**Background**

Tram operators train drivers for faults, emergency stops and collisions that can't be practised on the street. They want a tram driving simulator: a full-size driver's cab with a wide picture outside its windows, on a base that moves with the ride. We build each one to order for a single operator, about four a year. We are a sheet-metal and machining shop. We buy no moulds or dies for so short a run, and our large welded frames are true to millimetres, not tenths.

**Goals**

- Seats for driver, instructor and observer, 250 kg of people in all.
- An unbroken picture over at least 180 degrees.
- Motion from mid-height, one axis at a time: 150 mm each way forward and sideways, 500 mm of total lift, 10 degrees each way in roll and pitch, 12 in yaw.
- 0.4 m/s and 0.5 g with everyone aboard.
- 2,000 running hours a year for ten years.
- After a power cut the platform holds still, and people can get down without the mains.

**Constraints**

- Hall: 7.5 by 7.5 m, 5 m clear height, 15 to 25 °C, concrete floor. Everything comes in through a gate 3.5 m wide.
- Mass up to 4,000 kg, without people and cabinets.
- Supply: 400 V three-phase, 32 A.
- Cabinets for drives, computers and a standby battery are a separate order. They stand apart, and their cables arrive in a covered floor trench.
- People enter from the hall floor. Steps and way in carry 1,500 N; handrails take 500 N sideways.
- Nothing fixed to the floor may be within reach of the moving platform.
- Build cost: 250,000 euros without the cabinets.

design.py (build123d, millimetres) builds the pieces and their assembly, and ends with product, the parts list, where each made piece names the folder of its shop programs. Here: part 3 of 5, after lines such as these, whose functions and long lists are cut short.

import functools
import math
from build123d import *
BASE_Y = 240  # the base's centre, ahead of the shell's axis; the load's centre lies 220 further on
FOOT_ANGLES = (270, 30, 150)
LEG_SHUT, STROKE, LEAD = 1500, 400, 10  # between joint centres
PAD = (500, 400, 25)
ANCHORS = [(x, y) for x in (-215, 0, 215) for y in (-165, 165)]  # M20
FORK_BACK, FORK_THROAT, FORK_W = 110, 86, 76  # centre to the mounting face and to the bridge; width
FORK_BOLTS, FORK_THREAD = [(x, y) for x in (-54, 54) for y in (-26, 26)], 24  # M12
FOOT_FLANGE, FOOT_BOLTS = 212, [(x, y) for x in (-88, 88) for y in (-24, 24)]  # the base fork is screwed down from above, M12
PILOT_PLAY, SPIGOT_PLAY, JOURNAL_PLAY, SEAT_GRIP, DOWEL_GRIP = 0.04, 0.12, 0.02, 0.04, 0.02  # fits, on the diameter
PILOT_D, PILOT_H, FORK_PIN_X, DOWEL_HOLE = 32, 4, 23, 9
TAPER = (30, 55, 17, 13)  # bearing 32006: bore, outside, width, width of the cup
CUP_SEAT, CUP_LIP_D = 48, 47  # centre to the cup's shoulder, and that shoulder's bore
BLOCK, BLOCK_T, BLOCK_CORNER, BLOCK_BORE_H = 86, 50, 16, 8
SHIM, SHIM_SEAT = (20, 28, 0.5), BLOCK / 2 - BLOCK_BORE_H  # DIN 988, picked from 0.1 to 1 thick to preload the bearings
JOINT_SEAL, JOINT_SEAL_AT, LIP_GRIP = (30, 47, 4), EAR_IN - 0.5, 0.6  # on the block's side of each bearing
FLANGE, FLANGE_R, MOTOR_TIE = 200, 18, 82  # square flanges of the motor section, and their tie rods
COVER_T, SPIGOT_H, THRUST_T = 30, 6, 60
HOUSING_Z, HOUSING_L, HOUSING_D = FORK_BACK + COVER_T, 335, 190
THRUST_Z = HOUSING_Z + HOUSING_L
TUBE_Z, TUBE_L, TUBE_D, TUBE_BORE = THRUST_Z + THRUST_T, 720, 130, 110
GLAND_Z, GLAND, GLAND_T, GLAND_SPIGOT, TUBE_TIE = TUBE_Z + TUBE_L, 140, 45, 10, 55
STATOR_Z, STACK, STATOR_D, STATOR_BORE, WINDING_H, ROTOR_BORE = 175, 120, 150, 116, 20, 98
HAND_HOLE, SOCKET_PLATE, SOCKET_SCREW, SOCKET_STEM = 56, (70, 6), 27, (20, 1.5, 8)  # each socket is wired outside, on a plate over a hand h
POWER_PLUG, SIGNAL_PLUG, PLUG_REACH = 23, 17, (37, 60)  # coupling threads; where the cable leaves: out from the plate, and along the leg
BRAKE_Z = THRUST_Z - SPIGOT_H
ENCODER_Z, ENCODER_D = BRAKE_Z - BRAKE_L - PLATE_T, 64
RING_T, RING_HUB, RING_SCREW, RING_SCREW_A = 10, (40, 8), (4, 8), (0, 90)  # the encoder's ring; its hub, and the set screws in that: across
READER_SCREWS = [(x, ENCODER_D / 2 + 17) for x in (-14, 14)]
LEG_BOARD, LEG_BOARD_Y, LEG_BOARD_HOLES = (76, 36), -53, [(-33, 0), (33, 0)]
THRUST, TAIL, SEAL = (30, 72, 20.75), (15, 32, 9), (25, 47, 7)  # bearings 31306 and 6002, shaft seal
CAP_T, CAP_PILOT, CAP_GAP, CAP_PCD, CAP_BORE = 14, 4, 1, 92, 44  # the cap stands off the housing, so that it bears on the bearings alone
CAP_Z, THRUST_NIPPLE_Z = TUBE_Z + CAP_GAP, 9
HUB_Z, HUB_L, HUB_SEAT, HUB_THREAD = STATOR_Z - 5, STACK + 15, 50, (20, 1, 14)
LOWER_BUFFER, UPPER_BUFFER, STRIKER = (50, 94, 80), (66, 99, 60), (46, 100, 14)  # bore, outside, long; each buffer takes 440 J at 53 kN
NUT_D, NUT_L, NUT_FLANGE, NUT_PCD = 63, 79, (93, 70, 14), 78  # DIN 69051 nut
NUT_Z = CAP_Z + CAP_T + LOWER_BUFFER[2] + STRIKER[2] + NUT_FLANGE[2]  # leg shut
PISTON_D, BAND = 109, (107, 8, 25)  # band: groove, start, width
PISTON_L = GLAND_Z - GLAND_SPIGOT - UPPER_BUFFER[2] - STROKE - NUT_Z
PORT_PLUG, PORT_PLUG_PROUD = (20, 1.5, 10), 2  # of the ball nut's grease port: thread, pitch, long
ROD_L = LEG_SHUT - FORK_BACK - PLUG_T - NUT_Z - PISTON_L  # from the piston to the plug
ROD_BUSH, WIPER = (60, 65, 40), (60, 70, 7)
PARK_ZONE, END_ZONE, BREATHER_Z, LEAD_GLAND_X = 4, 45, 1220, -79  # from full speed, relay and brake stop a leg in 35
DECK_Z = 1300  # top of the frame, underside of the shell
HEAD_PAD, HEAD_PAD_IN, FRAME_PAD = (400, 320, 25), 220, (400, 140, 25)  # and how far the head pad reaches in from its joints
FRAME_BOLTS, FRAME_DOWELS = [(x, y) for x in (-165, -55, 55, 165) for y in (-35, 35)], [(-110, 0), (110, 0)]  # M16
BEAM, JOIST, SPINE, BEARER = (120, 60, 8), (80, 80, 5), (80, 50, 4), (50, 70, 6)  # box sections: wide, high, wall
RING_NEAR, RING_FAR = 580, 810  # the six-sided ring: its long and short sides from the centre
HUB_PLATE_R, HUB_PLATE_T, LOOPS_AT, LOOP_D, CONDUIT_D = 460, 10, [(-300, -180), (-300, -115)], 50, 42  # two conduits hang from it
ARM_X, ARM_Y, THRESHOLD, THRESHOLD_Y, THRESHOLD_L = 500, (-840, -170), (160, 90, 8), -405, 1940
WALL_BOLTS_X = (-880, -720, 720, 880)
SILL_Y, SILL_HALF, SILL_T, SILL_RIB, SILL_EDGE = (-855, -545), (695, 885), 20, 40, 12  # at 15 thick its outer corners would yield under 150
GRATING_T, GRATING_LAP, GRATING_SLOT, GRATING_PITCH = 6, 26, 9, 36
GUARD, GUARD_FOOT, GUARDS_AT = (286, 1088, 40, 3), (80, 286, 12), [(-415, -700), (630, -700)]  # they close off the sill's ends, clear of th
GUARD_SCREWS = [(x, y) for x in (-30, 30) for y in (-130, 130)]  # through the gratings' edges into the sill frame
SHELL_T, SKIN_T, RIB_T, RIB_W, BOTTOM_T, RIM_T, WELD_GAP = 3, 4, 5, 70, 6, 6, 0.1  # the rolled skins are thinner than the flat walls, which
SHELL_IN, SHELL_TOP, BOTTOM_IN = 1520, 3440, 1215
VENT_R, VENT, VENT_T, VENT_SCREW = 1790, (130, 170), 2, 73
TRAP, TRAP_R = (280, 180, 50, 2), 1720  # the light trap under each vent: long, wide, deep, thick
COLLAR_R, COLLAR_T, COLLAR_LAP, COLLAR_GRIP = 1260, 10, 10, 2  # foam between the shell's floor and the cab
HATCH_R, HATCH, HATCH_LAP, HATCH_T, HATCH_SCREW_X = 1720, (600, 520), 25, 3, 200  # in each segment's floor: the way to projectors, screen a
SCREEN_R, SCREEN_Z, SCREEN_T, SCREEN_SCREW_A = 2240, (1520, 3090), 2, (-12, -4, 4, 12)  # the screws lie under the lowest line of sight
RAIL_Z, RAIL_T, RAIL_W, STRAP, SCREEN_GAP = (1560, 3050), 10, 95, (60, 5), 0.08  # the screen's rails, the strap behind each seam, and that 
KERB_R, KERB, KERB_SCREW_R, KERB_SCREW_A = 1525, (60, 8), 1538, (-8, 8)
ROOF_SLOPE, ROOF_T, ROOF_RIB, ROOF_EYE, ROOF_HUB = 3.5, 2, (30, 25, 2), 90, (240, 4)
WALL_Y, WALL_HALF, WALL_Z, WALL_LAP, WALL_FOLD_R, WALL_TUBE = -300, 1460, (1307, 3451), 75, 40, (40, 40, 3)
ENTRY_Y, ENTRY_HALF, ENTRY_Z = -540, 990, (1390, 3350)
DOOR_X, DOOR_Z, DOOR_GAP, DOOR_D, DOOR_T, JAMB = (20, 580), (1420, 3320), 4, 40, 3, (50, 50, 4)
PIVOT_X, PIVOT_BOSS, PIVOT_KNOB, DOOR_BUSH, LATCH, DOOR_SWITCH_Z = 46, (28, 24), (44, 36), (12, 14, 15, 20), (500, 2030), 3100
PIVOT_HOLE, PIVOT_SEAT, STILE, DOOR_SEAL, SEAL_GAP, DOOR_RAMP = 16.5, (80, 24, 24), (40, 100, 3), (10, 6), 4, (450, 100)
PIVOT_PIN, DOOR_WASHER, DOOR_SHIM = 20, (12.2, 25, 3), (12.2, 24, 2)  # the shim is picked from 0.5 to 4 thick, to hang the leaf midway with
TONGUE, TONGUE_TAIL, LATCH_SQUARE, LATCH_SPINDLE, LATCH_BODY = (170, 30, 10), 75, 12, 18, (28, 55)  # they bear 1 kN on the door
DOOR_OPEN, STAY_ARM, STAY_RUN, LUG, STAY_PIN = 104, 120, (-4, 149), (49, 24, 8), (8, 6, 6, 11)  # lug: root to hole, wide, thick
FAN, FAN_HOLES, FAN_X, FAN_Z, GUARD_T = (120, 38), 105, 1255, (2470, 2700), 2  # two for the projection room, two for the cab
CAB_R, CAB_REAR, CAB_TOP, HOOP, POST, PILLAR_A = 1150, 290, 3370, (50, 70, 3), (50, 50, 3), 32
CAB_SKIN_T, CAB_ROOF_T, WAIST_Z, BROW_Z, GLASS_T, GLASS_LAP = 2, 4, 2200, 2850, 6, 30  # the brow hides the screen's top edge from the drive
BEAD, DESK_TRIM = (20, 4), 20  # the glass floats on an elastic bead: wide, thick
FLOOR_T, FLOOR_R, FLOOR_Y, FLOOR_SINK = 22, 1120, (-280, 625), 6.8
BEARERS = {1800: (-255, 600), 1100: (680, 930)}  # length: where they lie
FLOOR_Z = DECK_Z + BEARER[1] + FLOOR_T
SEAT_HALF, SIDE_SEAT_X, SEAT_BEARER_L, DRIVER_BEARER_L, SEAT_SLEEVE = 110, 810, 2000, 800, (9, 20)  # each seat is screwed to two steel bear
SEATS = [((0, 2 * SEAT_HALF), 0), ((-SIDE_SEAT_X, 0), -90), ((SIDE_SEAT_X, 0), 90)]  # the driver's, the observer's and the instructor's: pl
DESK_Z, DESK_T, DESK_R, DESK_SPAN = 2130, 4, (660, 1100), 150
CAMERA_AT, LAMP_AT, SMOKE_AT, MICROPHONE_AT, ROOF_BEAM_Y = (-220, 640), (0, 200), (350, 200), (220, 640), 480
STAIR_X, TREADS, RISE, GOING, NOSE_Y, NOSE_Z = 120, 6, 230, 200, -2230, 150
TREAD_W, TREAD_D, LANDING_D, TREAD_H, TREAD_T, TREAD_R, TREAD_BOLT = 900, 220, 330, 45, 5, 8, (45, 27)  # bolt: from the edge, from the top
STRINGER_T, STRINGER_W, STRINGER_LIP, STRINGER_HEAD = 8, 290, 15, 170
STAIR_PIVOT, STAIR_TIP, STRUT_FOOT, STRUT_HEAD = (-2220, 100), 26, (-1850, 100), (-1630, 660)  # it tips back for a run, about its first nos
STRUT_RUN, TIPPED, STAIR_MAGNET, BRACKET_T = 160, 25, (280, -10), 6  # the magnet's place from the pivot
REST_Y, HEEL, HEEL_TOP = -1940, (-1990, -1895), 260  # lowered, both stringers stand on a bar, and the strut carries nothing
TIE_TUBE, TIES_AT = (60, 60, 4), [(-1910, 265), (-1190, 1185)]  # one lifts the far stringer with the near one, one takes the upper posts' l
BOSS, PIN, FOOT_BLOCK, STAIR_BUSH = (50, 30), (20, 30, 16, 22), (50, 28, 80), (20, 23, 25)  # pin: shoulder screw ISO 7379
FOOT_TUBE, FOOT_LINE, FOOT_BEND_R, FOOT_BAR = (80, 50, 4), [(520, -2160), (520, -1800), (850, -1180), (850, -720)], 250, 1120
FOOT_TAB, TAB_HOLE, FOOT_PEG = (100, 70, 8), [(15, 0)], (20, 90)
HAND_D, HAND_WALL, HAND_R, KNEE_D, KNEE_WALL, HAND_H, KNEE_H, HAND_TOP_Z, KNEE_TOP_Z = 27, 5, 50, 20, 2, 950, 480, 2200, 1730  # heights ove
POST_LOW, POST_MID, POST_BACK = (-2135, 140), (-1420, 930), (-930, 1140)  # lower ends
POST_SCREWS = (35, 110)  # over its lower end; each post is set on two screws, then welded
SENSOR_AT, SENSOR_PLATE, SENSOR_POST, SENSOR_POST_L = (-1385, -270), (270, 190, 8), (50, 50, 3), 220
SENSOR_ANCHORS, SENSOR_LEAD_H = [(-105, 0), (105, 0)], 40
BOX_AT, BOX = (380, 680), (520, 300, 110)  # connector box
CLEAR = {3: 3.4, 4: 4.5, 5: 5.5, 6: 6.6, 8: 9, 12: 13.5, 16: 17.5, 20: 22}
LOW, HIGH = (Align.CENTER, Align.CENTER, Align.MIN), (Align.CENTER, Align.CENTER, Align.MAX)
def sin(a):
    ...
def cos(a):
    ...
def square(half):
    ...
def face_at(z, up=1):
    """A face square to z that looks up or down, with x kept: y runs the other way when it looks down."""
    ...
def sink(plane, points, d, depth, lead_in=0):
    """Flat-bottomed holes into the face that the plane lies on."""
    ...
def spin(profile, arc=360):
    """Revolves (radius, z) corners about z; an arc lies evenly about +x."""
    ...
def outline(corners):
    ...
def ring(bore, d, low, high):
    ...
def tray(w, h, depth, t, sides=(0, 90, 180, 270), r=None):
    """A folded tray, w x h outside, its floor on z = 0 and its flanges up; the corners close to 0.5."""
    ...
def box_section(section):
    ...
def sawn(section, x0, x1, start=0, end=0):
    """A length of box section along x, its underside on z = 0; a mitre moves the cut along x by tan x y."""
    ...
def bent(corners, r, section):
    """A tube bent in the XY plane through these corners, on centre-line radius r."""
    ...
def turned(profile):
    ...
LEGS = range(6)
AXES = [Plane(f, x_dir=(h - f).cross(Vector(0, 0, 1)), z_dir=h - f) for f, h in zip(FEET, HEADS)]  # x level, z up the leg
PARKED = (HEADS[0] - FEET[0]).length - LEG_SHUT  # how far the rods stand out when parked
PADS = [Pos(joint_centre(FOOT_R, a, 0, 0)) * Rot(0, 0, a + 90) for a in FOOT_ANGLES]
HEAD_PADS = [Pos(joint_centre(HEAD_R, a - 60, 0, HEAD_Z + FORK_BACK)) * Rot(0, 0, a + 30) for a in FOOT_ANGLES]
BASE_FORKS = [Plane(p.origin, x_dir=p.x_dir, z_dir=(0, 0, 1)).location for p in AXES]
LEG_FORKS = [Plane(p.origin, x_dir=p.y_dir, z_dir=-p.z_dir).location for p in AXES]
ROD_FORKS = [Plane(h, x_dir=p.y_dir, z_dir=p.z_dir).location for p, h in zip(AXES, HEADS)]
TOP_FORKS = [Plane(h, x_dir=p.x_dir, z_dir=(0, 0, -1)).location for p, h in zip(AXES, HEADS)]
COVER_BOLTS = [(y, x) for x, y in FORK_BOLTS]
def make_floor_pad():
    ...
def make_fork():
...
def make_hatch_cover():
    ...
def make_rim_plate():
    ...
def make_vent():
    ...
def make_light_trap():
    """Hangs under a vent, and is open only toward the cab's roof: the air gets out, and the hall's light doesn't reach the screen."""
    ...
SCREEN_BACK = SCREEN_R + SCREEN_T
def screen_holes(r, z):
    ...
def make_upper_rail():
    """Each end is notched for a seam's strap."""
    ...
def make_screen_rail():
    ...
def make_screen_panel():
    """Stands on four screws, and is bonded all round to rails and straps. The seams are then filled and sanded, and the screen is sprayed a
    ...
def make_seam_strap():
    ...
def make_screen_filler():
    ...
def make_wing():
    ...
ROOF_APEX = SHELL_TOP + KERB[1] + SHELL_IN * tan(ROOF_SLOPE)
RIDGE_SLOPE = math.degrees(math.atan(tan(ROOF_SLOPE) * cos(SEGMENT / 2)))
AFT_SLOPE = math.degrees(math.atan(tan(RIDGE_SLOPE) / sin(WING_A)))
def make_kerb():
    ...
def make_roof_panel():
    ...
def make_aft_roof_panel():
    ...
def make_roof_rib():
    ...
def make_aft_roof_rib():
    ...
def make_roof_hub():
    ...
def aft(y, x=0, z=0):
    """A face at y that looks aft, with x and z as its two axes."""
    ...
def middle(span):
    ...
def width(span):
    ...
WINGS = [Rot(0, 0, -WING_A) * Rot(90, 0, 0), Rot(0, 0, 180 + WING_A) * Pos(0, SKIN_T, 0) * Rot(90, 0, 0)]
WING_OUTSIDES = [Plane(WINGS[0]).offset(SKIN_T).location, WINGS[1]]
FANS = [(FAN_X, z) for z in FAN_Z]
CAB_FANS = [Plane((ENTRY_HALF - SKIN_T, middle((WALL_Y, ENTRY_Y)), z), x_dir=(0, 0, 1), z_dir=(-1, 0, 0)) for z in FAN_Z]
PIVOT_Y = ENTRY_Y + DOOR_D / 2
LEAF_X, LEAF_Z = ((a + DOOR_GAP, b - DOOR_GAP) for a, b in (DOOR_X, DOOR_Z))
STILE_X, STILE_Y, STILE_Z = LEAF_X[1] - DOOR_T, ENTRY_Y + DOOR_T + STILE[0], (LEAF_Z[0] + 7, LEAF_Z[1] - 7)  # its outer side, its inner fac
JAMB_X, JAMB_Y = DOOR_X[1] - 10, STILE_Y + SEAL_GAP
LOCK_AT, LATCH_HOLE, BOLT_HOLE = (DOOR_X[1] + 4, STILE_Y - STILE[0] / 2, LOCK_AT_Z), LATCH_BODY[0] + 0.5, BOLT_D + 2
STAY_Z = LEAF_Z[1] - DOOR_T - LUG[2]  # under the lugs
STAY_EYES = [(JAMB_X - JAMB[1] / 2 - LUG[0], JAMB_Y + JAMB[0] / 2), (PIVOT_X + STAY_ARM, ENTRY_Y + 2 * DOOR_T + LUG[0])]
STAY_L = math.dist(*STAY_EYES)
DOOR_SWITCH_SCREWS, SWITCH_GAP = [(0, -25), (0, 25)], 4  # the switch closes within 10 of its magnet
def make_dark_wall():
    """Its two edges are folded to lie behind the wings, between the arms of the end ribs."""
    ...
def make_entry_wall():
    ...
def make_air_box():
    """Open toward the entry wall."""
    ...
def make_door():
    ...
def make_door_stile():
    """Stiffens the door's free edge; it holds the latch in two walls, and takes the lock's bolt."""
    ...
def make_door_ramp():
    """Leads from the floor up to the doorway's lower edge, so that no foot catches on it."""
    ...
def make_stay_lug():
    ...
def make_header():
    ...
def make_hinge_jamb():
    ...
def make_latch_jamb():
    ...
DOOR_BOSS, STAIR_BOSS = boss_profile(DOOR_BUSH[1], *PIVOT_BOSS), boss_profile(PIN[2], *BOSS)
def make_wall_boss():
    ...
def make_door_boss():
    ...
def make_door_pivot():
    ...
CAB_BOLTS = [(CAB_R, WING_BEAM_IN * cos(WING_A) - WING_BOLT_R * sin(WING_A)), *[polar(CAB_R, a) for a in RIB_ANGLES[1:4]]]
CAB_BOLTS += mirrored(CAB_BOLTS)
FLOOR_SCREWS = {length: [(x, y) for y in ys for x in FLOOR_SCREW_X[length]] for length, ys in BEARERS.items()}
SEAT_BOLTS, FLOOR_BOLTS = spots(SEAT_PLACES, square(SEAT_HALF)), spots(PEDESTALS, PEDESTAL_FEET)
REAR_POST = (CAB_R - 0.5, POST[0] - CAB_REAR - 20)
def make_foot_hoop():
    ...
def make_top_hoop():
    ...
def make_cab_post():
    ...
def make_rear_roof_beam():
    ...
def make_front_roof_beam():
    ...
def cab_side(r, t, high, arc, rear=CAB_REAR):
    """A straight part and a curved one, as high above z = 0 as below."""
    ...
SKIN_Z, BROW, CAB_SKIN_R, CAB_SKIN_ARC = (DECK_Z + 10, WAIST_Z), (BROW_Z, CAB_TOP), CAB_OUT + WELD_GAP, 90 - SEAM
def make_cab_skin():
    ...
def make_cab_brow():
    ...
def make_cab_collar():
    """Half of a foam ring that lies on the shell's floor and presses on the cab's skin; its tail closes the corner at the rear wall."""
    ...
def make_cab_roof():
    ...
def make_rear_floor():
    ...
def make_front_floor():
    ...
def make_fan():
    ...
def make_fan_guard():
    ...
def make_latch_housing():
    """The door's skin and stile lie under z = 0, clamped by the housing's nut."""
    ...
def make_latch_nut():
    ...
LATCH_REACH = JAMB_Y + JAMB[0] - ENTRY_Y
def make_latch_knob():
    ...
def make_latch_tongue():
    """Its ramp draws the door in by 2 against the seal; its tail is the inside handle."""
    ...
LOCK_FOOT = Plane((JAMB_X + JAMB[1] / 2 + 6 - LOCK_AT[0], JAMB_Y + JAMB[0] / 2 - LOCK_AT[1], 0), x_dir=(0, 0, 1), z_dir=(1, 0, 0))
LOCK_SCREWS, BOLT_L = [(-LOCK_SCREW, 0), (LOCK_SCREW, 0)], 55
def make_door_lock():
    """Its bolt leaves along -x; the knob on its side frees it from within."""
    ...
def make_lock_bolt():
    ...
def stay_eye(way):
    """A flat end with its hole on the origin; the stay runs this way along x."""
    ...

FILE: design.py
def make_door_stay():
    """Its tube, from the jamb's eye along +x; the rod's collar stops in it at both ends."""
    near, far = STAY_L - 250 + STAY_RUN[0], STAY_L - 240 + STAY_RUN[1]
    with BuildPart() as stay:
        add(Rot(0, 90, 0) * turned([(0, 20), (7, 20), (7, STAY_L - 40), (4.05, STAY_L - 40), (4.05, far), (5.55, far), (5.55, near), (0, near)]))
        stay_eye(1)
    return stay.part


def make_stay_rod():
    with BuildPart() as rod:
        add(Rot(0, -90, 0) * turned([(0, 20), (4, 20), (4, 240), (5.5, 240), (5.5, 250), (0, 250)]))
        stay_eye(-1)
    return rod.part


def make_door_seal():
    with BuildPart() as seal:
        Box(*DOOR_SEAL, width(STILE_Z), align=(Align.CENTER, Align.MAX, Align.MIN))
    return seal.part


def make_door_switch():
    return plate(oblong(30, 70, 4), 18, {CLEAR[4]: DOOR_SWITCH_SCREWS})


MAGNET_T = JAMB_Y + JAMB[0] / 2 - 15 - SWITCH_GAP - STILE_Y


def make_door_magnet():
    """A safety switch's coded magnet."""
    return plate(oblong(16, 70, 3), MAGNET_T)


def make_flanged_bush():
    bore, d, long, rim = DOOR_BUSH
    return turned([(bore / 2, 1 - long), (d / 2, 1 - long), (d / 2, 0), (rim / 2, 0), (rim / 2, 1), (bore / 2, 1)])


# ================================================================ stair; its flat and bent pieces are drawn in (y, z)
NOSES = [(NOSE_Y + k * GOING, NOSE_Z + k * RISE) for k in range(TREADS)]
DEPTHS = [TREAD_D] * (TREADS - 1) + [LANDING_D]
TREAD_BOLTS = [(y + dy, z - TREAD_BOLT[1]) for (y, z), deep in zip(NOSES, DEPTHS) for dy in (TREAD_BOLT[0], deep - TREAD_BOLT[0])]
STAIR_SLOPE = math.degrees(math.atan2(RISE, GOING))
STRINGER_OUT = TREAD_W / 2 + STRINGER_T
POSTS = [POST_LOW, POST_MID, POST_BACK]  # both sides are alike
STRUT_L, STRUT_ROD_L = math.dist(STRUT_FOOT, STRUT_HEAD), STRUT_RUN + 170
POST_HOLES = [(y, z + up) for y, z in POSTS for up in POST_SCREWS]
STAIR_SWITCHES = [Pos(*STAIR_PIVOT) * Rot(0, 0, tip) * Pos(*STAIR_MAGNET) * Rot(0, 0, 90) for tip in (0, TIPPED)]  # lowered, tipped
BRACKET_TAPS = spots(STAIR_SWITCHES, DOOR_SWITCH_SCREWS)


def pitch_z(y, above=0):
    return NOSE_Z + (y - NOSE_Y) * RISE / GOING + above


def pitch_y(z, above=0):
    return NOSE_Y + (z - above - NOSE_Z) * GOING / RISE


def make_stringer():
    (y, top), toe, low = NOSES[-1], NOSE_Y - STRINGER_LIP, STAIR_PIVOT[1] - BOSS[0] / 2
    back, neck = y + LANDING_D, top - STRINGER_HEAD
    arch = [(STAIR_PIVOT[0] + BOSS[0] / 2, low), (FOOT_LINE[0][1], NOSE_Z - TREAD_H), (HEEL[0] - 55, NOSE_Z - TREAD_H)]  # it clears a toe on the foot bar
    corners = [(toe, low), *arch, *[(h, FOOT_TUBE[1]) for h in HEEL], (pitch_y(HEEL_TOP) + STRINGER_W, HEEL_TOP),
               (pitch_y(neck) + STRINGER_W, neck), (back, neck), (back, top), (y - STRINGER_LIP, top), (toe, NOSE_Z)]
    plan = outline(corners)
    return plate(plan.fillet_2d(10, plan.vertices()), STRINGER_T, {6: TREAD_BOLTS, 8: POST_HOLES})


def make_stair_tie():
    return sawn(TIE_TUBE, -TREAD_W / 2, TREAD_W / 2)


def make_stair_boss():
    return turned(STAIR_BOSS)


def step(deep):
    with BuildPart() as tread:
        add(face_at(0, -1) * tray(TREAD_W, deep, TREAD_H, TREAD_T, r=TREAD_R))
        with Locations(*[Location((0, s * (deep / 2 - TREAD_BOLT[0]), -TREAD_BOLT[1]), (0, 90, 0)) for s in (-1, 1)]):
            Cylinder(CLEAR[6] / 2, TREAD_W, mode=Mode.SUBTRACT)
    return tread.part


def make_tread():
    return step(TREAD_D)


def make_landing():
    return step(LANDING_D)


HAND_LINE = [POST_LOW, (POST_LOW[0], pitch_z(POST_LOW[0], HAND_H)), (pitch_y(HAND_TOP_Z, HAND_H), HAND_TOP_Z), (POST_BACK[0], HAND_TOP_Z), POST_BACK]
KNEE_START = (POST_LOW[0] - KNEE_D / 2, pitch_z(POST_LOW[0] - KNEE_D / 2, KNEE_H))
KNEE_LINE = [KNEE_START, (pitch_y(KNEE_TOP_Z, KNEE_H), KNEE_TOP_Z), (POST_BACK[0] + HAND_D / 2, KNEE_TOP_Z)]
MID_POST_L = pitch_z(POST_MID[0], HAND_H) - HAND_D / 2 / cos(STAIR_SLOPE) - POST_MID[1]


def pipe(d, wall=HAND_WALL):
    return Face(Wire.make_circle(d / 2), [Wire.make_circle(d / 2 - wall)])

RAIL_HOLES = [p for p in POST_HOLES if p[0] != POST_MID[0]]
MID_POST_HOLES = [(0, up) for up in POST_SCREWS]


def make_handrail():
    with BuildPart() as rail:
        add(bent(HAND_LINE, HAND_R, pipe(HAND_D)))
        sink(face_at(HAND_D), RAIL_HOLES, CLEAR[8], 2 * HAND_D)
    return rail.part


def make_mid_post():
    """Along y, its top mitred to the handrail's slope."""
    with BuildPart() as post:
        extrude(Plane.XZ * pipe(HAND_D), MID_POST_L + HAND_D, dir=(0, 1, 0))
        split(bisect_by=Plane((0, MID_POST_L, 0), z_dir=(sin(STAIR_SLOPE), -cos(STAIR_SLOPE), 0)))
        sink(face_at(HAND_D), MID_POST_HOLES, CLEAR[8], 2 * HAND_D)
    return post.part


def make_knee_rail():
    return bent(KNEE_LINE, HAND_R, pipe(KNEE_D, KNEE_WALL))


def make_tube_plug(d, wall):
    """Its stem is 0.6 over the bore."""
    stem = d / 2 - wall + 0.3
    return turned([(0, -3), (d / 2, -3), (d / 2, 0), (stem, 0), (stem, 13), (stem - 1, 14), (0, 14)])


def make_foot_bar():
    return sawn(FOOT_TUBE, -FOOT_BAR / 2, FOOT_BAR / 2)


REST_HALF = FOOT_LINE[0][0] - FOOT_TUBE[0] / 2


def make_rest_bar():
    return sawn(FOOT_TUBE, -REST_HALF, REST_HALF)


def make_switch_bracket():
    """Stands on the rest bar, inside the right stringer."""
    half, top = FOOT_TUBE[0] / 2 - 2, TIES_AT[0][1] - 25
    plan = outline([(REST_Y - half, FOOT_TUBE[1]), (REST_Y + half, FOOT_TUBE[1]), (REST_Y + half, top), (REST_Y - half - 20, top)])
    return plate(plan.fillet_2d(5, plan.vertices()), BRACKET_T, {4: BRACKET_TAPS})


def make_foot_tab():
    return plate(oblong(*FOOT_TAB[:2], 5), FOOT_TAB[2], {CLEAR[12]: TAB_HOLE})


def make_foot_arm():
    return bent(FOOT_LINE, FOOT_BEND_R, box_section((FOOT_TUBE[1], FOOT_TUBE[0], FOOT_TUBE[2])))


def eye_block(bore):
    """Stands on z = 0, its hole along x."""
    long, wide, high = FOOT_BLOCK
    with BuildPart() as block:
        Box(wide, long, high, align=LOW)
        sink(Plane((wide / 2, 0, STAIR_PIVOT[1] - FOOT_TUBE[1]), z_dir=(1, 0, 0)), [(0, 0)], bore, wide)
    return block.part


def make_pivot_block():
    return eye_block(STAIR_BUSH[1])


def make_strut_block():
    return eye_block(PIN[2])


def make_foot_peg():
    with BuildPart() as peg:
        Cylinder(FOOT_PEG[0] / 2, FOOT_PEG[1], align=LOW)
    return peg.part


def make_shoulder_screw(size, head, high, key):
    d, long, thread, reach = size
    with BuildPart() as screw:
        spin([(0, -long - reach), (thread / 2, -long - reach), (thread / 2, -long), (d / 2 - 0.02, -long), (d / 2 - 0.02, 0), (head / 2, 0), (head / 2, high - 1), (head / 2 - 1, high), (0, high)])
        with BuildSketch(face_at(high)):
            RegularPolygon(key / 2, 6, major_radius=False)
        extrude(amount=-0.9 * key, mode=Mode.SUBTRACT)
    return screw.part


def strut_eye(z):
    with Locations(Location((0, 0, z), (0, 90, 0))):
        Cylinder(22, FOOT_BLOCK[1] + 1)
        Cylinder(PIN[0] / 2 + 0.03, 80, mode=Mode.SUBTRACT)


def make_strut_body():
    """Tubular actuator with its motor in line, from its lower eye."""
    with BuildPart() as body:
        spin([(0, 15), (13, 15), (13, 55), (34, 62), (34, 190), (27, 200), (27, STRUT_L - 70), (14.05, STRUT_L - 70), (14.05, STRUT_L - STRUT_ROD_L - 2), (0, STRUT_L - STRUT_ROD_L - 2)])
        strut_eye(0)
    return body.part


def make_strut_rod():
    with BuildPart() as rod:
        spin(ring(0, 28, -STRUT_ROD_L, -15))
        strut_eye(0)
    return rod.part


# ================================================================ on the floor
BOX_PLUG_L, BOX_PLUG_Z, BOX_PITCH = 50, 30, 50
BOX_SOCKETS = {"left": [Plane((-BOX[0] / 2, BOX_PITCH * (1.5 - k), BOX_PLUG_Z), z_dir=(-1, 0, 0)) for k in range(4)],
               "right": [Plane((BOX[0] / 2, BOX_PITCH * (k - 1.5), BOX_PLUG_Z), z_dir=(1, 0, 0)) for k in range(4)],
               "aft": [Plane((BOX_PITCH * (k - 4.5), -BOX[1] / 2, BOX_PLUG_Z), z_dir=(0, -1, 0)) for k in range(10)]}
LEG_PAIR = (POWER_PLUG, SIGNAL_PLUG) * 2
BOX_PLUGS = {"left": LEG_PAIR, "right": LEG_PAIR, "aft": (CONDUIT_D, CONDUIT_D, SIGNAL_PLUG, *LEG_PAIR, POWER_PLUG, SIGNAL_PLUG, SIGNAL_PLUG)}


def make_sensor_plate():
    return plate(oblong(*SENSOR_PLATE[:2], 8), SENSOR_PLATE[2], {CLEAR[12]: SENSOR_ANCHORS})


def make_sensor_post():
    with BuildPart() as post:
        add(sawn(SENSOR_POST, 0, SENSOR_POST_L))
        sink(face_at(SENSOR_POST[1]), [(SENSOR_LEAD_H, 0)], 12, SENSOR_POST[2])
    return post.part


def make_sensor_head():
    w, _, wall = SENSOR_POST
    plug = w - 2 * wall + SEAT_GRIP
    with BuildPart() as head:
        extrude(oblong(w, w, 2 * wall), 20)
        extrude(oblong(plug, plug, wall), -20)
    return head.part


def make_connector_box():
    """With the plugs of the legs, the platform, the stair and the sensor in it; the trench's cables come from below."""
    with BuildPart() as box:
        extrude(oblong(*BOX[:2], 10), BOX[2])
        for row, sockets in BOX_SOCKETS.items():
            for socket, d in zip(sockets, BOX_PLUGS[row]):
                with Locations(socket):
                    Cylinder(d / 2 + 2.5, BOX_PLUG_L, align=LOW)
        sink(face_at(BOX[2]), [(0, 0)], 22, 22)  # for the stop button of whoever works under the platform
    return box.part


# ================================================================ places
PLACES, BODIES = {}, {"base": []}
UP, DOWN, FLIP = (0, 0, 1), (0, 0, -1), Rot(180, 0, 0)


def place(name, body, piece, places):
    """Copies of a piece; body names the body of all, or of each."""
    for k, where in enumerate(places):
        PLACES[f"{name}-{k + 1}"] = where
        BODIES.setdefault(body if isinstance(body, str) else body[k], []).append(f"{name}-{k + 1}")
    return [where * piece for where in places]


def legs(name, body, piece, places=(Location(),), frames=None):
    """The same copies on each of the six legs; a body whose name ends in a space takes the leg's number."""
    frames = frames or [p.location for p in AXES]
    return place(name, [f"{body}{i + 1}" if body.endswith(" ") else body for i in LEGS for _ in places], piece, [f * p for f in frames for p in places])


def forks(name, bodies, piece, places):
    """The same copies on each of the four forks of each leg, from the floor up."""
    frames = list(zip(BASE_FORKS, LEG_FORKS, ROD_FORKS, TOP_FORKS))
    return place(name, [f"{b}{i + 1}" if b.endswith(" ") else b for i in LEGS for b in bodies for _ in places], piece, [f * p for four in frames for f in four for p in places])


def on(points, z=0, down=False):
    return [Pos(*p, z) * (FLIP if down else Location()) for p in points]


def at(z, down=False):
    return on([(0, 0)], z, down)


def each(frames, places):
    return [f * p for f in frames for p in places]


def ears(x):
    return [Rot(0, s * 90, 0) * Pos(0, 0, x) for s in (1, -1)]


def stair_side(x):
    """The stair's (y, z) plane, at x from its middle."""
    return Plane((STAIR_X + x, 0, 0), x_dir=(0, 1, 0), z_dir=(1, 0, 0)).location


def across(x, points, way):
    """Along x, through points of the stair's side, with z pointing this way."""
    return [Pos(STAIR_X + x, *p) * Rot(0, 90 * way, 0) for p in points]


STANDING = Rot(0, -90, 0)  # stands a sawn length on end; its top face then looks to -x
SEGMENT_PLACES = [Rot(0, 0, a) for a in MID_ANGLES]
GUARD_PLACES = [Pos(*p, DECK_Z + SILL_T + GRATING_T) * Rot(0, 0, turn) for p, turn in zip(GUARDS_AT, (180, 0))]
SEAMS = [Rot(0, 0, a) for a in RIB_ANGLES[1:-1]]
SEAM_PLACES = each(SEAMS, [Rot(90, 0, 0)])
NUT_AT, CONE_BACK = NUT_Z + PARKED, CUP_SEAT + TAPER[2]
ROD_AT = NUT_AT + PISTON_L
FORK_BODIES, CROSS_BODIES = ("base", "leg ", "rod ", "platform"), ("foot cross ", "foot cross ", "head cross ", "head cross ")
LEG_FLATS = [Pos(0, 0, HOUSING_Z) * f.location for f in SOCKET_FACES]
LEG_SOCKETS, STRIKER_AT = each(LEG_FLATS, at(SOCKET_PLATE[1])), NUT_AT - NUT_FLANGE[2] - STRIKER[2]
LEG_PORTS = [Pos(0, 0, TUBE_Z) * p.location for p in (*TUBE_PORTS, NUT_PORT.offset(PORT_PLUG_PROUD))]
DESK_TOP, BOSS_OUT, HAND_X = DESK_Z + DESK_T, STRINGER_OUT + BOSS[1], STRINGER_OUT + HAND_D / 2
KNEE_X = HAND_X + (HAND_D + KNEE_D) / 2
KNEE_STARTS = [stair_side(s * KNEE_X) * Pos(*KNEE_START) * Rot(0, 0, STAIR_SLOPE) for s in (-1, 1)]
KNEE_ENDS = [stair_side(s * KNEE_X) * Pos(*KNEE_LINE[-1]) for s in (-1, 1)]
STRUT_X = STAIR_X - BOSS_OUT - PIN[1] / 2
STRUT = Plane((STRUT_X, *STRUT_FOOT), x_dir=(1, 0, 0), z_dir=Vector(0, *STRUT_HEAD) - Vector(0, *STRUT_FOOT))
DOOR_SWITCH = Plane((JAMB_X - JAMB[1] / 2, JAMB_Y + JAMB[0] / 2, DOOR_SWITCH_Z), x_dir=(0, 1, 0), z_dir=(-1, 0, 0)).location
SWITCH_X = JAMB_X - JAMB[1] / 2 - 11
STAY = Plane((*STAY_EYES[0], STAY_Z - STAY_PIN[1] / 2), x_dir=Vector(STAY_EYES[1]) - Vector(STAY_EYES[0]), z_dir=UP)
BRACKET_X = TREAD_W / 2 - MAGNET_T - SWITCH_GAP - 2 - 18  # the switches' screw heads clear the magnet
SWITCHES = [DOOR_SWITCH, *each([stair_side(BRACKET_X)], STAIR_SWITCHES)]
FAN_PLACES = [Pos(x, WALL_Y + SKIN_T, z) * Rot(-90, 0, 0) for x, z in FANS] + [seat.location for seat in CAB_FANS]
FOOT_TABS = [Pos(STAIR_X, 0, 0) * Pos(s * (x + FOOT_TAB[0] / 2), y, 0) * Rot(0, 0, 90 - 90 * s) for s in (-1, 1)
             for x, y in ((FOOT_LINE[-1][0] + FOOT_TUBE[0] / 2, FOOT_LINE[-1][1] - 60), (FOOT_BAR / 2, FOOT_LINE[0][1] - FOOT_TUBE[0] / 2))]
EARTH_STUDS = each([Pos(POST[1] / 2 - REAR_POST[0], REAR_POST[1], FLOOR_Z + 65), Pos(JOIST[0] / 2 - ARM_X, THRESHOLD_Y, JOIST_Z + JOIST[1] / 2)], [Rot(0, 90, 0)])  # cab, frame
BEAD_R, GLASS_Z = CAB_SKIN_R + CAB_SKIN_T, (WAIST_Z - GLASS_LAP, BROW_Z + GLASS_LAP)
GLASS_R, BEADS_Z = BEAD_R + BEAD[1], [(GLASS_Z[0], WAIST_Z), (BROW_Z, GLASS_Z[1])]
WINDSCREEN, SIDE_WINDOW = (178 - 2 * PILLAR_A, 0), (PILLAR_A - 1, CAB_REAR - 60)  # arc, and straight length


def both_sides(z):
    return [Pos(0, 0, middle(z)), Pos(0, 0, middle(z)) * Rot(0, 180, 0)]


if __name__ == "__main__":
    fork, block, nipple, m8x20, m8_nut, m12_nut, flange_nut = make_fork(), make_centre_block(), make_grease_nipple_nipple(), make_screw(8, 20), make_nut(8), make_nut(12), make_flange_nut()
    assembly = Compound(children=[
        # base and joints
        *place("Floor pad", "base", make_floor_pad(), PADS),  # Floor pad
        *place("Pad anchor", "base", make_anchor(20, PAD[2]), each(PADS, on(ANCHORS))),  # Pad anchor
        *legs("Base fork", "base", make_base_fork(), frames=BASE_FORKS),  # Base fork
        *legs("Leg fork", "leg ", fork, frames=LEG_FORKS),  # Leg fork
        *legs("Rod fork", "rod ", make_rod_fork(), frames=ROD_FORKS),  # Rod fork
        *legs("Top fork", "platform", fork, frames=TOP_FORKS),  # Top fork
        *legs("Foot block", "foot cross ", block),  # Foot block
        *legs("Head block", "head cross ", block, at(LEG_SHUT + PARKED, True)),  # Head block
        *legs("Foot nipple", "foot cross ", nipple, at(BLOCK_T / 2)),  # Foot nipple
        *legs("Head nipple", "head cross ", nipple, at(LEG_SHUT + PARKED - BLOCK_T / 2, True)),  # Head nipple
        *forks("Joint seal", FORK_BODIES, make_joint_seal(), ears(JOINT_SEAL_AT)),  # Joint seal
        *forks("Bearing cup", FORK_BODIES, make_taper_cup(), ears(CUP_SEAT)),  # Bearing cup
        *forks("Bearing cone", CROSS_BODIES, make_taper_cone(), ears(CUP_SEAT)),  # Bearing cone
        *forks("Trunnion shim", CROSS_BODIES, turned(ring(SHIM[0] + 0.1, SHIM[1], 0, SHIM[2])), ears(SHIM_SEAT)),  # Trunnion shim
        *forks("Trunnion", CROSS_BODIES, make_trunnion(), ears(CONE_BACK)),  # Trunnion
        *legs("Base fork screw", "base", make_screw(12, 45), on(FOOT_BOLTS, -FORK_THROAT), BASE_FORKS),  # Base fork screw
        *legs("Leg fork screw", "leg ", make_screw(12, 40), on(COVER_BOLTS, HOUSING_Z + SPIGOT_H - 14)),  # Leg fork screw
        *legs("Rod fork screw", "rod ", make_screw(16, 45), at(-FORK_THROAT - 14), ROD_FORKS),  # Rod fork screw
        *legs("Rod dowel", "rod ", turned(ring(0, 6.01, -8, 8)), on([(FORK_PIN_X, 0)], -FORK_BACK), ROD_FORKS),  # Rod dowel
        *legs("Top fork screw", "platform", make_screw(12, 45), on(FORK_BOLTS, -FORK_BACK - HEAD_PAD[2], True), TOP_FORKS),  # Top fork screw
        # legs: what stands still in them
        *legs("Rear cover", "leg ", make_rear_cover(), at(FORK_BACK)),  # Rear cover
        *legs("Motor housing", "leg ", make_motor_housing(), at(HOUSING_Z)),  # Motor housing
        *legs("Thrust housing", "leg ", make_thrust_housing(), at(THRUST_Z)),  # Thrust housing
        *legs("Thrust nipple", "leg ", nipple, [Pos(0, 0, THRUST_Z) * THRUST_NIPPLE.location]),  # Thrust nipple
        *legs("Bearing cap", "leg ", make_bearing_cap(), at(CAP_Z)),  # Bearing cap
        *legs("Cap screw", "leg ", make_screw(8, 70), on(CAP_SCREWS, BRAKE_Z + 9, True)),  # Cap screw
        *legs("Outer tube", "leg ", make_outer_tube(), at(TUBE_Z)),  # Outer tube
        *legs("Gland", "leg ", make_gland(), at(GLAND_Z)),  # Gland
        *legs("Motor tie rod", "leg ", make_motor_tie_rod(), on(square(MOTOR_TIE), FORK_BACK + 5)),  # Motor tie rod
        *legs("Tube tie rod", "leg ", make_tube_tie_rod(), on(square(TUBE_TIE), TUBE_Z - 20)),  # Tube tie rod
        *legs("Tie nut", "leg ", m12_nut, on(square(TUBE_TIE), GLAND_Z + GLAND_T) + on(square(MOTOR_TIE), TUBE_Z)),  # Tie nut
        *legs("Rod bush", "leg ", turned(ring(ROD_BUSH[0] + 0.04, ROD_BUSH[1], 0, ROD_BUSH[2])), at(GLAND_Z + GLAND_T - WIPER[2] - ROD_BUSH[2])),  # Rod bush
        *legs("Wiper", "leg ", turned(ring(WIPER[0] - 0.06, WIPER[1], 0, WIPER[2])), at(GLAND_Z + GLAND_T - WIPER[2])),  # Wiper
        *legs("Lower buffer", "leg ", turned(ring(*LOWER_BUFFER[:2], 0, LOWER_BUFFER[2])), at(CAP_Z + CAP_T)),  # Lower buffer
        *legs("Upper buffer", "leg ", turned(ring(*UPPER_BUFFER[:2], -UPPER_BUFFER[2], 0)), at(GLAND_Z - GLAND_SPIGOT)),  # Upper buffer
        *legs("Thrust bearing outer ring", "leg ", make_bearing_ring(THRUST, True), at(LOCK_Z + THRUST[2]) + at(LOCK_Z)),  # Thrust bearing outer ring
        *legs("Tail bearing outer ring", "leg ", make_bearing_ring(TAIL, True), at(TAIL_Z)),  # Tail bearing outer ring
        *legs("Shaft seal", "leg ", turned(ring(*SEAL[:2], 0, SEAL[2])), at(BRAKE_Z + 1)),  # Shaft seal
        *legs("Stator", "leg ", make_stator(), at(STATOR_Z)),  # Stator
        *legs("Brake", "leg ", make_brake_body(), at(BRAKE_Z)),  # Brake
        *legs("Encoder plate", "leg ", make_encoder_plate(), at(ENCODER_Z)),  # Encoder plate
        *legs("Brake screw", "leg ", make_screw(6, 80), on(BRAKE_SCREWS, ENCODER_Z, True)),  # Brake screw
        *legs("Encoder reader", "leg ", make_encoder_reader(), at(ENCODER_Z)),  # Encoder reader
        *legs("Reader screw", "leg ", make_screw(3, 14), on(READER_SCREWS, ENCODER_Z - 10, True)),  # Reader screw
        *legs("Leg spacer", "leg ", make_standoff(), on(shifted(LEG_BOARD_HOLES, y=LEG_BOARD_Y), ENCODER_Z, True)),  # Leg spacer
        *legs("Leg board", "leg ", make_leg_board(), on([(0, LEG_BOARD_Y)], ENCODER_Z - 8, True)),  # Leg board
        *legs("Leg board screw", "leg ", make_screw(3, 6), on(shifted(LEG_BOARD_HOLES, y=LEG_BOARD_Y), ENCODER_Z - 9.6, True)),  # Leg board screw
        *legs("Socket plate", "leg ", make_socket_plate(), LEG_FLATS),  # Socket plate
        *legs("Socket plate screw", "leg ", make_screw(4, 12), each(LEG_SOCKETS, on(square(SOCKET_SCREW)))),  # Socket plate screw
        *legs("Socket", "leg ", make_socket(POWER_PLUG), LEG_SOCKETS[1:]),  # Socket
        *legs("Plug", "leg ", make_plug(POWER_PLUG), LEG_SOCKETS[1:]),  # Plug
        *legs("Signal socket", "leg ", make_socket(SIGNAL_PLUG), LEG_SOCKETS[:1]),  # Signal socket
        *legs("Signal plug", "leg ", make_plug(SIGNAL_PLUG), LEG_SOCKETS[:1]),  # Signal plug
        *legs("Limit switch", "leg ", make_threaded_fitting(12, 9.5, 12, 30), LEG_PORTS[:3]),  # Limit switch
        *legs("Breather", "leg ", make_threaded_fitting(12, 8, 18, 22, 4), LEG_PORTS[3:4]),  # Breather
        *legs("Port plug", "leg ", make_grub(PORT_PLUG[0], PORT_PLUG[2]), LEG_PORTS[4:]),  # Port plug
        *legs("Lead gland", "leg ", make_threaded_fitting(12, 8, 15, 20, 7), on([(LEAD_GLAND_X, 0)], TUBE_Z)),  # Lead gland
        # legs: what turns
        *legs("Ball screw", "screw ", make_ball_screw()),  # Ball screw
        *legs("Thrust bearing inner ring", "screw ", make_bearing_ring(THRUST, False), at(LOCK_Z + THRUST[2]) + at(LOCK_Z)),  # Thrust bearing inner ring
        *legs("Tail bearing inner ring", "screw ", make_bearing_ring(TAIL, False), at(TAIL_Z)),  # Tail bearing inner ring
        *legs("Bearing nut", "screw ", make_lock_nut(THRUST[0], 45, 9), at(LOCK_Z, True)),  # Bearing nut
        *legs("Brake key", "screw ", make_key(*KEYS[0][:2]), at(KEYS[0][2])),  # Brake key
        *legs("Hub key", "screw ", make_key(*KEYS[1][:2]), at(KEYS[1][2])),  # Hub key
        *legs("Brake disc", "screw ", make_brake_disc(), at(BRAKE_Z)),  # Brake disc
        *legs("Encoder ring", "screw ", make_encoder_ring(), at(ENCODER_Z)),  # Encoder ring
        *legs("Ring screw", "screw ", make_grub(*RING_SCREW), each(at(ENCODER_Z), [hole.location for hole in RING_SCREWS])),  # Ring screw
        *legs("Rotor hub", "screw ", make_rotor_hub(), at(HUB_Z)),  # Rotor hub
        *legs("Rotor", "screw ", make_rotor(), at(STATOR_Z)),  # Rotor
        *legs("Hub nut", "screw ", make_lock_nut(HUB_THREAD[0], 32, 9), at(HUB_NUT_Z, True)),  # Hub nut
        # legs: what slides
        *legs("Ball nut", "rod ", make_ball_nut(), at(NUT_AT)),  # Ball nut
        *legs("Nut nipple", "rod ", make_flush_nipple(), [Pos(0, 0, NUT_AT) * NUT_NIPPLE.location]),  # Nut nipple
        *legs("Striker", "rod ", make_striker(), at(STRIKER_AT)),  # Striker
        *legs("Piston", "rod ", make_piston(), at(NUT_AT)),  # Piston
        *legs("Guide band", "rod ", make_guide_band(), at(NUT_AT + BAND[1])),  # Guide band
        *legs("Nut screw", "rod ", make_screw(8, 35), on(NUT_SCREWS, STRIKER_AT + STRIKER_SINK[1], True)),  # Nut screw
        *legs("Rod", "rod ", make_rod(), at(ROD_AT)),  # Rod
        *legs("Rod plug", "rod ", make_rod_plug(), at(ROD_AT + ROD_L)),  # Rod plug
        # upper frame
        *place("Head pad", "platform", make_head_pad(), HEAD_PADS),  # Head pad
        *place("Frame dowel", "platform", turned(ring(0, 12.01, -20, 20)), each(HEAD_PADS, on(shifted(FRAME_DOWELS, y=FRAME_PAD_Y), HEAD_PAD[2]))),  # Frame dowel
        *place("Frame pad", "platform", make_frame_pad(), each(HEAD_PADS, on([(0, FRAME_PAD_Y)], HEAD_PAD[2]))),  # Frame pad
        *place("Frame screw", "platform", make_screw(16, 45), each(HEAD_PADS, on(shifted(FRAME_BOLTS, y=FRAME_PAD_Y), 0, True))),  # Frame screw
        *place("Short beam", "platform", make_short_beam(), [Pos(0, BASE_Y, RING_Z) * Rot(0, 0, a + 30) * Pos(0, -RING_FAR, 0) for a in FOOT_ANGLES]),  # Short beam
        *place("Long beam", "platform", make_long_beam(), [Pos(0, BASE_Y, RING_Z) * Rot(0, 0, a + 90) * Pos(0, -RING_NEAR, 0) for a in FOOT_ANGLES]),  # Long beam
        *place("Spine", "platform", make_spine(), [Pos(0, 0, RING_Z) * Rot(0, 0, 90)]),  # Spine
        *place("Hub plate", "platform", make_hub_plate(), at(JOIST_Z - HUB_PLATE_T)),  # Hub plate
        *place("Outrigger", "platform", make_outrigger(), [Pos(0, 0, JOIST_Z) * Rot(0, 0, a) for a in RIB_ANGLES[1:-1]]),  # Outrigger
        *place("Wing beam", "platform", make_wing_beam(), [Rot(0, 0, RIB_ANGLES[k]) * Pos(0, s * WING_BEAM_IN, JOIST_Z) for k, s in ((0, 1), (-1, -1))]),  # Wing beam
        *place("Sill arm", "platform", make_sill_arm(), [Pos(s * ARM_X, 0, JOIST_Z) * Rot(0, 0, 90) for s in (-1, 1)]),  # Sill arm
        *place("Threshold", "platform", make_threshold(), on([(0, THRESHOLD_Y)], DECK_Z)),  # Threshold
        *place("Long bearer", "platform", make_long_bearer(), on([(0, y) for y in BEARERS[max(BEARERS)]], DECK_Z)),  # Long bearer
        *place("Short bearer", "platform", make_short_bearer(), on([(0, y) for y in BEARERS[min(BEARERS)]], DECK_Z)),  # Short bearer
        *place("Seat bearer", "platform", make_seat_bearer(), on([(0, -SEAT_HALF), (0, SEAT_HALF)], DECK_Z)),  # Seat bearer
        *place("Driver bearer", "platform", make_driver_bearer(), on([(0, SEATS[0][0][1] + SEAT_HALF)], DECK_Z)),  # Driver bearer
        *place("Bearer stool", "platform", make_bearer_stool(), [Pos(s * STOOL_X + BEARER[1] / 2, SEAT_HALF, JOIST_Z) * STANDING for s in (1, -1)]),  # Bearer stool
        *place("Sill frame", "platform", make_sill_frame(), at(DECK_Z)),  # Sill frame

        *place("Middle grating", "platform", make_middle_grating(), at(DECK_Z + SILL_T)),  # Middle grating
        *place("Side grating", "platform", make_side_grating(), [Pos(0, 0, DECK_Z + SILL_T), Pos(0, 0, DECK_Z + SILL_T + GRATING_T) * Rot(0, 180, 0)]),  # Side grating
        *place("Grating screw", "platform", make_screw(6, 16, "ISO7380"), on(MIDDLE_SCREWS + SIDE_SCREWS + mirrored(SIDE_SCREWS), DECK_Z + SILL_T + GRATING_T)),  # Grating screw
        *place("Guard foot", "platform", make_guard_foot(), GUARD_PLACES),  # Guard foot
        *place("Guard", "platform", make_guard(), each(GUARD_PLACES, at(GUARD_FOOT[2]))),  # Guard
        *place("Guard screw", "platform", make_screw(8, 35), each(GUARD_PLACES, on(GUARD_SCREWS, GUARD_FOOT[2]))),  # Guard screw
        # shell
        *place("Bottom plate", "platform", make_bottom_plate(), each(SEGMENT_PLACES, at(DECK_Z))),  # Bottom plate
        *place("Hatch cover", "platform", make_hatch_cover(), each(SEGMENT_PLACES, on([(HATCH_R, 0)], DECK_Z - HATCH_T))),  # Hatch cover
        *place("Hatch screw", "platform", make_flange_screw(12), each(SEGMENT_PLACES, on(shifted(HATCH_SCREWS, HATCH_R), DECK_Z - HATCH_T, True))),  # Hatch screw
        *place("Rib", "platform", make_rib(), each(SEGMENT_PLACES, RIB_FACES)),  # Rib
        *place("Lower skin", "platform", make_lower_skin(), SEGMENT_PLACES),  # Lower skin
        *place("Band skin", "platform", make_band_skin(), SEGMENT_PLACES),  # Band skin
        *place("Upper skin", "platform", make_upper_skin(), SEGMENT_PLACES),  # Upper skin
        *place("Rim plate", "platform", make_rim_plate(), each(SEGMENT_PLACES, at(SHELL_TOP - RIM_T))),  # Rim plate
        *place("Screen rail", "platform", make_screen_rail(), each(SEGMENT_PLACES, at(RAIL_Z[0]))),  # Screen rail
        *place("Upper rail", "platform", make_upper_rail(), each(SEGMENT_PLACES, at(RAIL_Z[1]))),  # Upper rail
        *place("Light trap", "platform", make_light_trap(), each(SEGMENT_PLACES, on([(TRAP_R, 0)], SHELL_TOP - RIM_T - TRAP[2]))),  # Light trap
        *place("Vent", "platform", make_vent(), each(SEGMENT_PLACES, on([(VENT_R, 0)], SHELL_TOP))),  # Vent
        *place("Vent screw", "platform", make_screw(5, 8, "ISO7380"), each(SEGMENT_PLACES, on(shifted(VENT_SCREWS, VENT_R), SHELL_TOP + VENT_T))),  # Vent screw
        *place("Shell screw", "platform", make_flange_screw(12), each(SEGMENT_PLACES, on(BOTTOM_BOLTS, DECK_Z + BOTTOM_T))),  # Shell screw
        *place("Seam screw", "platform", m8x20, each(SEAM_PLACES, on(SEAM_BOLTS, RIB_T))),  # Seam screw
        *place("Seam nut", "platform", m8_nut, each(SEAM_PLACES, on(SEAM_BOLTS, -RIB_T, True))),  # Seam nut
        *place("Screen panel", "platform", make_screen_panel(), SEGMENT_PLACES),  # Screen panel
        *place("Screen screw", "platform", make_screw(5, 12, "ISO7380"), each(SEGMENT_PLACES, [h.location for h in screen_holes(SCREEN_R, RAIL_Z[0])])),  # Screen screw
        *place("Seam strap", "platform", make_seam_strap(), each(SEAMS, on([(SCREEN_BACK + STRAP[1] / 2, 0)], SCREEN_Z[0]))),  # Seam strap
        *place("Screen filler", "platform", make_screen_filler(), each(SEAMS, on([(SCREEN_R + SCREEN_T / 2, 0)], SCREEN_Z[0]))),  # Screen filler
        *place("Cab collar", "platform", make_cab_collar(), both_sides((DECK_Z + BOTTOM_T, DECK_Z + BOTTOM_T + COLLAR_T))),  # Cab collar
        *place("Wing", "platform", make_wing(), WINGS),  # Wing
        *place("Wing screw", "platform", make_screw(8, 20, "ISO7380"), [w * p for w, down in zip(WING_OUTSIDES, (False, True)) for p in on(SEAM_BOLTS + WALL_SCREWS, 0, down)]),  # Wing screw
        *place("Wing nut", "platform", m8_nut, [w * p for w, s in zip(WING_OUTSIDES, (-1, 1)) for p in on(SEAM_BOLTS, s * (SKIN_T + RIB_T), s < 0) + on(WALL_SCREWS, s * 2 * SKIN_T, s < 0)]),  # Wing nut
        # roof
        *place("Kerb", "platform", make_kerb(), [Pos(0, 0, SHELL_TOP) * Rot(0, 0, 90)]),  # Kerb
        *place("Kerb screw", "platform", make_flange_screw(16), each(SEGMENT_PLACES, on(KERB_SCREWS, SHELL_TOP + KERB[1]))),  # Kerb screw
        *place("Roof panel", "platform", make_roof_panel(), each(SEGMENT_PLACES, [Pos(0, 0, ROOF_APEX) * Rot(0, ROOF_SLOPE, 0)])),  # Roof panel
        *place("Aft roof panel", "platform", make_aft_roof_panel(), [Pos(0, 0, ROOF_APEX) * Rot(0, 0, -90) * Rot(0, AFT_SLOPE, 0)]),  # Aft roof panel
        *place("Roof rib", "platform", make_roof_rib(), [Pos(0, 0, ROOF_APEX) * Rot(0, 0, a) * Rot(0, RIDGE_SLOPE, 0) * Pos(0, 0, ROOF_T) for a in RIB_ANGLES]),  # Roof rib
        *place("Aft roof rib", "platform", make_aft_roof_rib(), [Pos(0, 0, ROOF_APEX) * Rot(0, 0, -90) * Rot(0, AFT_SLOPE, 0) * Pos(0, 0, ROOF_T)]),  # Aft roof rib
        *place("Roof hub", "platform", make_roof_hub(), at(ROOF_APEX - ROOF_EYE * sin(RIDGE_SLOPE) + (ROOF_T + ROOF_RIB[1]) * cos(RIDGE_SLOPE))),  # Roof hub
        # rear wall and door
        *place("Dark wall", "platform", make_dark_wall(), at(0)),  # Dark wall
        *place("Header", "platform", make_header(), on([(0, WALL_Y + SKIN_T + WALL_TUBE[0] / 2)], WALL_Z[1] - WALL_TUBE[1] - 5)),  # Header
        *place("Entry wall", "platform", make_entry_wall(), at(0)),  # Entry wall
        *place("Air box", "platform", make_air_box(), at(0)),  # Air box
        *place("Hinge jamb", "platform", make_hinge_jamb(), [Pos(0, ENTRY_Y + 2 * SKIN_T + JAMB[0] / 2, ENTRY_Z[0] + SKIN_T) * STANDING]),  # Hinge jamb
        *place("Latch jamb", "platform", make_latch_jamb(), [Pos(JAMB_X + JAMB[1] / 2, JAMB_Y + JAMB[0] / 2, ENTRY_Z[0] + SKIN_T) * STANDING]),  # Latch jamb
        *place("Wall boss", "platform", make_wall_boss(), on([(PIVOT_X, PIVOT_Y)], ENTRY_Z[0] + SKIN_T) + on([(PIVOT_X, PIVOT_Y)], ENTRY_Z[1] - SKIN_T, True)),  # Wall boss
        *place("Door pivot", "platform", make_door_pivot(), on([(PIVOT_X, PIVOT_Y)], ENTRY_Z[0], True) + on([(PIVOT_X, PIVOT_Y)], ENTRY_Z[1])),  # Door pivot
        *place("Door shim", "platform", turned(ring(*DOOR_SHIM[:2], 0, DOOR_SHIM[2])), on([(PIVOT_X, PIVOT_Y)], ENTRY_Z[0] + SKIN_T + PIVOT_SEAT[2])),  # Door shim
        *place("Door washer", ["platform", "door"], turned(ring(*DOOR_WASHER[:2], 0, DOOR_WASHER[2])), on([(PIVOT_X, PIVOT_Y)], LEAF_Z[0] - 1, True) + on([(PIVOT_X, PIVOT_Y)], LEAF_Z[1] + 1)),  # Door washer
        *place("Wall screw", "platform", make_screw(8, 12), on([(x, THRESHOLD_Y) for x in WALL_BOLTS_X], ENTRY_Z[0] + SKIN_T)),  # Wall screw
        *place("Door ramp", "platform", make_door_ramp(), on([(JAMB_X - JAMB[1] / 2 - 5 - DOOR_RAMP[0], ENTRY_Y + SKIN_T)], ENTRY_Z[0] + SKIN_T)),  # Door ramp
        *place("Fan", "platform", make_fan(), FAN_PLACES),  # Fan
        *place("Fan guard", "platform", make_fan_guard(), each(FAN_PLACES, at(FAN[1]))),  # Fan guard
        *place("Fan screw", "platform", make_screw(4, 45), each(FAN_PLACES, on(square(FAN_HOLES / 2), FAN[1] + GUARD_T))),  # Fan screw
        *place("Door switch", "platform", make_door_switch(), SWITCHES[:1]),  # Door switch
        *place("Stair switch", "base", make_door_switch(), SWITCHES[1:]),  # Stair switch
        *place("Switch screw", ["platform"] * 2 + ["base"] * 4, make_screw(4, 25), each(SWITCHES, on(DOOR_SWITCH_SCREWS, 18))),  # Switch screw
        *place("Door seal", "platform", make_door_seal(), on([(JAMB_X - 10, JAMB_Y)], STILE_Z[0])),  # Door seal
        *place("Door lock", "platform", make_door_lock(), [Pos(LOCK_AT)]),  # Door lock
        *place("Lock bolt", "bolt", make_lock_bolt(), [Pos(LOCK_AT) * Rot(0, 90, 0)]),  # Lock bolt
        *place("Lock screw", "platform", make_screw(6, 25), each([Pos(LOCK_AT) * LOCK_FOOT.location], on(LOCK_SCREWS))),  # Lock screw
        *place("Rivet nut", "platform", make_rivet_nut(), each([Pos(LOCK_AT) * LOCK_FOOT.location], on(LOCK_SCREWS, -6))),  # Rivet nut
        *place("Stay lug", ["platform", "door"], make_stay_lug(), [Pos(*eye, STAY_Z) * Rot(0, 0, turn) for eye, turn in zip(STAY_EYES, (0, -90))]),  # Stay lug
        *place("Stay pin", ["platform", "door"], make_shoulder_screw(STAY_PIN, 13, 5.5, 4), on(STAY_EYES, STAY_Z - STAY_PIN[1], True)),  # Stay pin
        *place("Door stay", "stay", make_door_stay(), [STAY.location]),  # Door stay
        *place("Stay rod", "stay rod", make_stay_rod(), [STAY.location * Pos(STAY_L, 0, 0)]),  # Stay rod
        *place("Door", "door", make_door(), at(0)),  # Door
        *place("Door stile", "door", make_door_stile(), [Pos(STILE_X, STILE_Y - STILE[0] / 2, STILE_Z[0]) * STANDING]),  # Door stile
        *place("Door boss", "door", make_door_boss(), on([(PIVOT_X, PIVOT_Y)], LEAF_Z[0] + DOOR_T) + on([(PIVOT_X, PIVOT_Y)], LEAF_Z[1] - DOOR_T, True)),  # Door boss
        *place("Door bush", "door", make_flanged_bush(), on([(PIVOT_X, PIVOT_Y)], LEAF_Z[0], True) + on([(PIVOT_X, PIVOT_Y)], LEAF_Z[1])),  # Door bush
        *place("Door magnet", "door", make_door_magnet(), [aft(STILE_Y, SWITCH_X, DOOR_SWITCH_Z).location * FLIP]),  # Door magnet
        *place("Latch housing", "door", make_latch_housing(), [aft(ENTRY_Y, *LATCH).location]),  # Latch housing
        *place("Latch nut", "door", make_latch_nut(), [aft(STILE_Y, *LATCH).location * FLIP]),  # Latch nut
        *place("Latch knob", "latch", make_latch_knob(), [aft(ENTRY_Y, *LATCH).location]),  # Latch knob
        *place("Latch tongue", "latch", make_latch_tongue(), [aft(ENTRY_Y + LATCH_REACH + TONGUE[2], *LATCH).location]),  # Latch tongue
        *place("Tongue washer", "latch", turned(ring(8.4, 24, 0, 2)), [aft(ENTRY_Y + LATCH_REACH + TONGUE[2], *LATCH).location * FLIP]),  # Tongue washer
        *place("Tongue screw", "latch", make_screw(8, 20, "ISO7380"), [aft(ENTRY_Y + LATCH_REACH + TONGUE[2] + 2, *LATCH).location * FLIP]),  # Tongue screw
        # cab
        *place("Foot hoop", "platform", make_foot_hoop(), at(DECK_Z)),  # Foot hoop
        *place("Top hoop", "platform", make_top_hoop(), at(CAB_TOP - HOOP[1])),  # Top hoop
        *place("Cab post", "platform", make_cab_post(), each([Pos(s * REAR_POST[0], REAR_POST[1], 0) for s in (-1, 1)] + [Rot(0, 0, a) * Pos(CAB_R - 0.5, 0, 0) for a in (PILLAR_A, 180 - PILLAR_A)], [Pos(POST[1] / 2, 0, DECK_Z + HOOP[1]) * STANDING])),  # Cab post
        *place("Rear roof beam", "platform", make_rear_roof_beam(), on([(0, POST[0] / 2 - CAB_REAR)], CAB_TOP - POST[1])),  # Rear roof beam
        *place("Front roof beam", "platform", make_front_roof_beam(), on([(0, ROOF_BEAM_Y)], CAB_TOP - POST[1])),  # Front roof beam
        *place("Cab skin", "platform", make_cab_skin(), both_sides(SKIN_Z)),  # Cab skin
        *place("Cab brow", "platform", make_cab_brow(), both_sides(BROW)),  # Cab brow
        *place("Cab roof", "platform", make_cab_roof(), at(CAB_TOP)),  # Cab roof
        *place("Windscreen bead", "platform", cab_side(BEAD_R + 0.05, BEAD[1] - 0.1, BEAD[0], *WINDSCREEN), [Pos(0, 0, middle(z)) * Rot(0, 0, PILLAR_A + 1) for z in BEADS_Z]),  # Windscreen bead
        *place("Side bead", "platform", cab_side(BEAD_R + 0.05, BEAD[1] - 0.1, BEAD[0], *SIDE_WINDOW), [p for z in BEADS_Z for p in both_sides(z)]),  # Side bead
        *place("Windscreen", "platform", cab_side(GLASS_R, GLASS_T, width(GLASS_Z), *WINDSCREEN), [Pos(0, 0, middle(GLASS_Z)) * Rot(0, 0, PILLAR_A + 1)]),  # Windscreen
        *place("Side window", "platform", cab_side(GLASS_R, GLASS_T, width(GLASS_Z), *SIDE_WINDOW), both_sides(GLASS_Z)),  # Side window
        *place("Cab screw", "platform", make_screw(12, 25), on(CAB_BOLTS, DECK_Z + HOOP[2])),  # Cab screw
        *place("Cab nut", "platform", m12_nut, on(CAB_BOLTS, DECK_Z - JOIST[2], True)),  # Cab nut
        *place("Rear floor", "platform", make_rear_floor(), at(FLOOR_Z - FLOOR_T)),  # Rear floor
        *place("Front floor", "platform", make_front_floor(), at(FLOOR_Z - FLOOR_T)),  # Front floor
        *place("Floor screw", "platform", make_screw(6, 30, "ISO10642"), on(sum(FLOOR_SCREWS.values(), []), FLOOR_Z - 0.08)),  # Floor screw
        *place("Seat sleeve", "platform", turned(ring(*SEAT_SLEEVE, 0, FLOOR_T)), on(SEAT_BOLTS, FLOOR_Z - FLOOR_T)),  # Seat sleeve
